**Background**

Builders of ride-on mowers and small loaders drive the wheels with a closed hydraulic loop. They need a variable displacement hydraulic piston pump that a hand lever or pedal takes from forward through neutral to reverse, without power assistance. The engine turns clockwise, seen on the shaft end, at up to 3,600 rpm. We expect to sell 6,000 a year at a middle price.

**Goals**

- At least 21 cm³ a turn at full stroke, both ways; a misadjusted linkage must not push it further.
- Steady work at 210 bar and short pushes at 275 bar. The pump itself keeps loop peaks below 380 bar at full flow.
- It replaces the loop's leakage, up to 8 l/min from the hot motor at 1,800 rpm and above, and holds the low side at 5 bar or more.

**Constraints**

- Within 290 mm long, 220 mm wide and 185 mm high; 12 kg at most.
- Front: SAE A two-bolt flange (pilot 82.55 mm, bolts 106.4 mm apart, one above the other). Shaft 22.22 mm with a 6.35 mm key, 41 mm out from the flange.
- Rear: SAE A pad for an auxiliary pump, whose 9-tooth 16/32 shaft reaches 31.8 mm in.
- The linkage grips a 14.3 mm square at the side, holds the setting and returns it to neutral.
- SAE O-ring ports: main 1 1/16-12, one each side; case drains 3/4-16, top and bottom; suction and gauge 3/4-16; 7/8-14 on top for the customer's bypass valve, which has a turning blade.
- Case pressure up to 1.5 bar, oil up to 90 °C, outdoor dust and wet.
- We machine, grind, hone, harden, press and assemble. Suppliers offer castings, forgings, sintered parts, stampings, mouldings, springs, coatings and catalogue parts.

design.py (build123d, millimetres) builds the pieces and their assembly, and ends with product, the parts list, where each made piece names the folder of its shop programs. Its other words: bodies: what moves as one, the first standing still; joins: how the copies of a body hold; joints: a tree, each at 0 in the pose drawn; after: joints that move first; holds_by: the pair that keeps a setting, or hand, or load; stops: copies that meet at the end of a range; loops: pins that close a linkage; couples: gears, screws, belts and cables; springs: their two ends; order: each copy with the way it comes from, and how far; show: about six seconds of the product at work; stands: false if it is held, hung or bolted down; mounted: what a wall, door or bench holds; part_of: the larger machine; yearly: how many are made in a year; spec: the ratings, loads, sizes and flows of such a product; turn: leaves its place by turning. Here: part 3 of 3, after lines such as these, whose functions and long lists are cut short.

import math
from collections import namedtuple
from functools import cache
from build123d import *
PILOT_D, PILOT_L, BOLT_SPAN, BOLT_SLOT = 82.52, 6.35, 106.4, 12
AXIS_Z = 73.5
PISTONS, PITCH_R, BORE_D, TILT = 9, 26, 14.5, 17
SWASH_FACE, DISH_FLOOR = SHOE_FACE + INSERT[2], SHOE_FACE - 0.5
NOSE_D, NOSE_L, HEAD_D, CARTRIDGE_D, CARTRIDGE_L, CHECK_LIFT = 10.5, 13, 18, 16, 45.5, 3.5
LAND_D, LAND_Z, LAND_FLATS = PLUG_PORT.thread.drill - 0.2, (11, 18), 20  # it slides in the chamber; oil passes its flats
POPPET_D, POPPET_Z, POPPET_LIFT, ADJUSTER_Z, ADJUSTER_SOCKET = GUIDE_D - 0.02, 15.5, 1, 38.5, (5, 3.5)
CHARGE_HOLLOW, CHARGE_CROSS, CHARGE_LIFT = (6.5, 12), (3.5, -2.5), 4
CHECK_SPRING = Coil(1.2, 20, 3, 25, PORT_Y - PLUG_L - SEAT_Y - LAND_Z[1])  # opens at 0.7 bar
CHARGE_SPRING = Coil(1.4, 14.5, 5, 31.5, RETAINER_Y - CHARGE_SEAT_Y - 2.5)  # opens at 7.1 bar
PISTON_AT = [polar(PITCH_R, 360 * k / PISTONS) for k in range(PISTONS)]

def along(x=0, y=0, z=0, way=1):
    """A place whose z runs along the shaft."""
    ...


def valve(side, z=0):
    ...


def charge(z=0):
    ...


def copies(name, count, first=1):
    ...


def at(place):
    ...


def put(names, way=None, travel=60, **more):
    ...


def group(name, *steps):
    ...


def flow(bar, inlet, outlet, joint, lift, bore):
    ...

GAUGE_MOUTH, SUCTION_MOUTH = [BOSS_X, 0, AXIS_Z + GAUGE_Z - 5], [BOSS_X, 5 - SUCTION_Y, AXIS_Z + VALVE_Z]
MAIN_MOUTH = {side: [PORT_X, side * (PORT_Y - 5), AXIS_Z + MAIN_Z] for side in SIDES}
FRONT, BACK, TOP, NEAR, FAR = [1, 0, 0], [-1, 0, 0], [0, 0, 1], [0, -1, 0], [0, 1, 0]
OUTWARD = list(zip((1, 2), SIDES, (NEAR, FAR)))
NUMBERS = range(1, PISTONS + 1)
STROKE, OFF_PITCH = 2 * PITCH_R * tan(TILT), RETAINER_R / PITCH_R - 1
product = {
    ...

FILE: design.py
    "springs": [
        *[{"copy": f"Check spring-{k}", "from": [f"cartridge {k}", at(valve(side, LAND_Z[1]))], "to": ["case", at(valve(side, LAND_Z[1] + CHECK_SPRING.fitted))]} for k, side, way in OUTWARD],
        *[{"copy": f"Relief spring-{k}", "from": [f"poppet {k}", at(valve(side, POPPET_Z))], "to": [f"cartridge {k}", at(valve(side, ADJUSTER_Z))]} for k, side, way in OUTWARD],
        {"copy": "Charge spring-1", "from": ["charge poppet", at(charge(2.5))], "to": ["case", at(charge(2.5 + CHARGE_SPRING.fitted))]},
    ],
    "order": [
        put("Housing-1"),
        put(["Large needle cup-1", "Large needles-1"], FRONT),
        put("Swashplate-1", turn={"at": [7, -37, AXIS_Z], "axis": TOP, "angle": 39}, path=[[-50, 17, 0], [-45, 55, 0], [-90, 10, 0]]),
        put("Bearing cone-1", NEAR, 80), put("Bearing cone-2", FAR),
        group("arm cover", put("Arm cover-1"), put("Arm seal-1", NEAR, 20), put("Cover O-ring-1", FAR, 30), put("Bearing shim-1", FAR, 30), put("Bearing cup-1", FAR, 30)),
        put("@arm cover", NEAR, 80),
        group("blind cover", put("Blind cover-1"), put("Cover O-ring-2", NEAR, 30), put("Bearing cup-2", NEAR, 30)),
        put("@blind cover", FAR),
        put(copies("Cover washer", 3), NEAR, 20), put(copies("Cover screw", 3), NEAR, 40),
        put(copies("Cover washer", 6, 4), FAR, 20), put(copies("Cover screw", 6, 4), FAR, 40),
        group("shaft", put("Drive shaft-1"), *[put(name, FRONT) for name in ("Shaft ring-1", "Thrust race-1", "Thrust bearing-1", "Thrust race-2", "Shaft ring-2")]),
        put("@shaft", FRONT, 220),
        put("Seal washer-1", FRONT), put("Shaft seal-1", FRONT), put("Nose ring-1", FRONT),
        put("Swash insert-1", BACK, 150),
        *[group(f"piston {k}", put(f"Piston-{k}"), put(f"Shoe-{k}", FRONT, 20)) for k in NUMBERS],
        group("piston set", put("Shoe retainer-1"), *[put(f"@piston {k}", path=[[0, y * OFF_PITCH, z * OFF_PITCH], [60, 0, 0]]) for k, (y, z) in zip(NUMBERS, PISTON_AT)]),
        group("rotating kit", put("Barrel-1"), put(copies("Load pin", 3), BACK),
              *[put(name, BACK) for name in ("Pin retainer-1", "Spring washer-1", "Barrel spring-1", "Spring washer-2", "Barrel ring-1")],
              put("Retainer pivot-1", FRONT, 20), put("@piston set", FRONT)),
        put("@rotating kit", BACK, 150),
        put(copies("Dowel", 2), BACK, 20), put("Gasket-1", BACK, 80),
        group("endcover", put("Endcover-1"), put(["Small needle cup-1", "Small needles-1"], FRONT, 30), put("Roll pin-1", FRONT, 20), put("Valve plate-1", FRONT, 20)),
        put("@endcover", BACK, 90),
        group("charge pump", put("Charge adapter-1"), put(["Large needle cup-2", "Large needles-2"], FRONT, 40), put(copies("Dowel", 4, 3), FRONT, 20),
              *[put(name, FRONT, 50) for name in ("Coupler-1", "Outer rotor-1", "Inner rotor-1", "Adapter seal-1")],
              *[put(name, NEAR, 70) for name in ("Charge poppet-1", "Charge spring-1", "Charge retainer-1")]),
        put("@charge pump", BACK),
        put(copies("Washer", 4), BACK, 30), put(copies("Upper screw", 2) + copies("Lower screw", 2), BACK, 110),
        *[step for k, side, way in OUTWARD for step in (
            group(f"cartridge {k}", put(f"Relief body-{k}"), *[put(f"Relief {name}-{k}", way, 50) for name in ("poppet", "spring", "adjuster")]),
            put(f"@cartridge {k}", way, 70), put(f"Check spring-{k}", way),
            group(f"plug {k}", put(f"Valve plug-{k}"), put(f"Plug O-ring-{k}", [0, -side, 0], 20)), put(f"@plug {k}", way, 30))],
        put("Pad O-ring-1", BACK, 20), put("Rear cover-1", BACK, 20), put(copies("Pad screw", 2), BACK, 30),
        group("drain plug", put("Drain plug-1"), put("Drain O-ring-1", TOP, 20)), put("@drain plug", [0, 0, -1], 30),
        put("Key-1", TOP, 20),
    ],
    "show": [{"move": {"arm": arm, "drive": drive}, "seconds": seconds, "steady": True}
             for arm, drive, seconds in ((0, 360, 1), (TILT, 360, 0.6), (TILT, 900, 1.5), (-TILT, 900, 1), (-TILT, 1440, 1.5), (0, 1440, 0.6))],

    "spec": {
        "size": [262, 197, 164],
        "grams": 11980,
        "mates": [["Housing-1", f"holes {BOLT_SPAN}"], ["Charge adapter-1", f"holes {BOLT_SPAN}"], ["Housing-1", "3/4-16"], ["Endcover-1", "1 1/16-12"]],
        "loads": [{"joint": "drive", "newton_metres": 130}, {"on": "Swashplate-1", "newtons": 28500, "way": FRONT, "at": at(along(SWASH_FACE, PITCH_R / 2))},
                  {"in": "Endcover-1", "bar": 345}, {"in": "Barrel-1", "bar": 345}, {"in": "Housing-1", "bar": 2}],
        "work": [{"drive": "drive", "by": "motor", "out": "stroke 1", "travel": STROKE, "newtons": 5700, "rated": 130000}],
        "flows": [*[flow(10, GAUGE_MOUTH, MAIN_MOUTH[side], f"check {k}", CHECK_LIFT, 8) for k, side, way in OUTWARD],
                  *[flow(345, MAIN_MOUTH[side], GAUGE_MOUTH, f"relief {k}", POPPET_LIFT, 3) for k, side, way in OUTWARD],
                  flow(10, GAUGE_MOUTH, SUCTION_MOUTH, "charge relief", CHARGE_LIFT, 6)],
    },
}
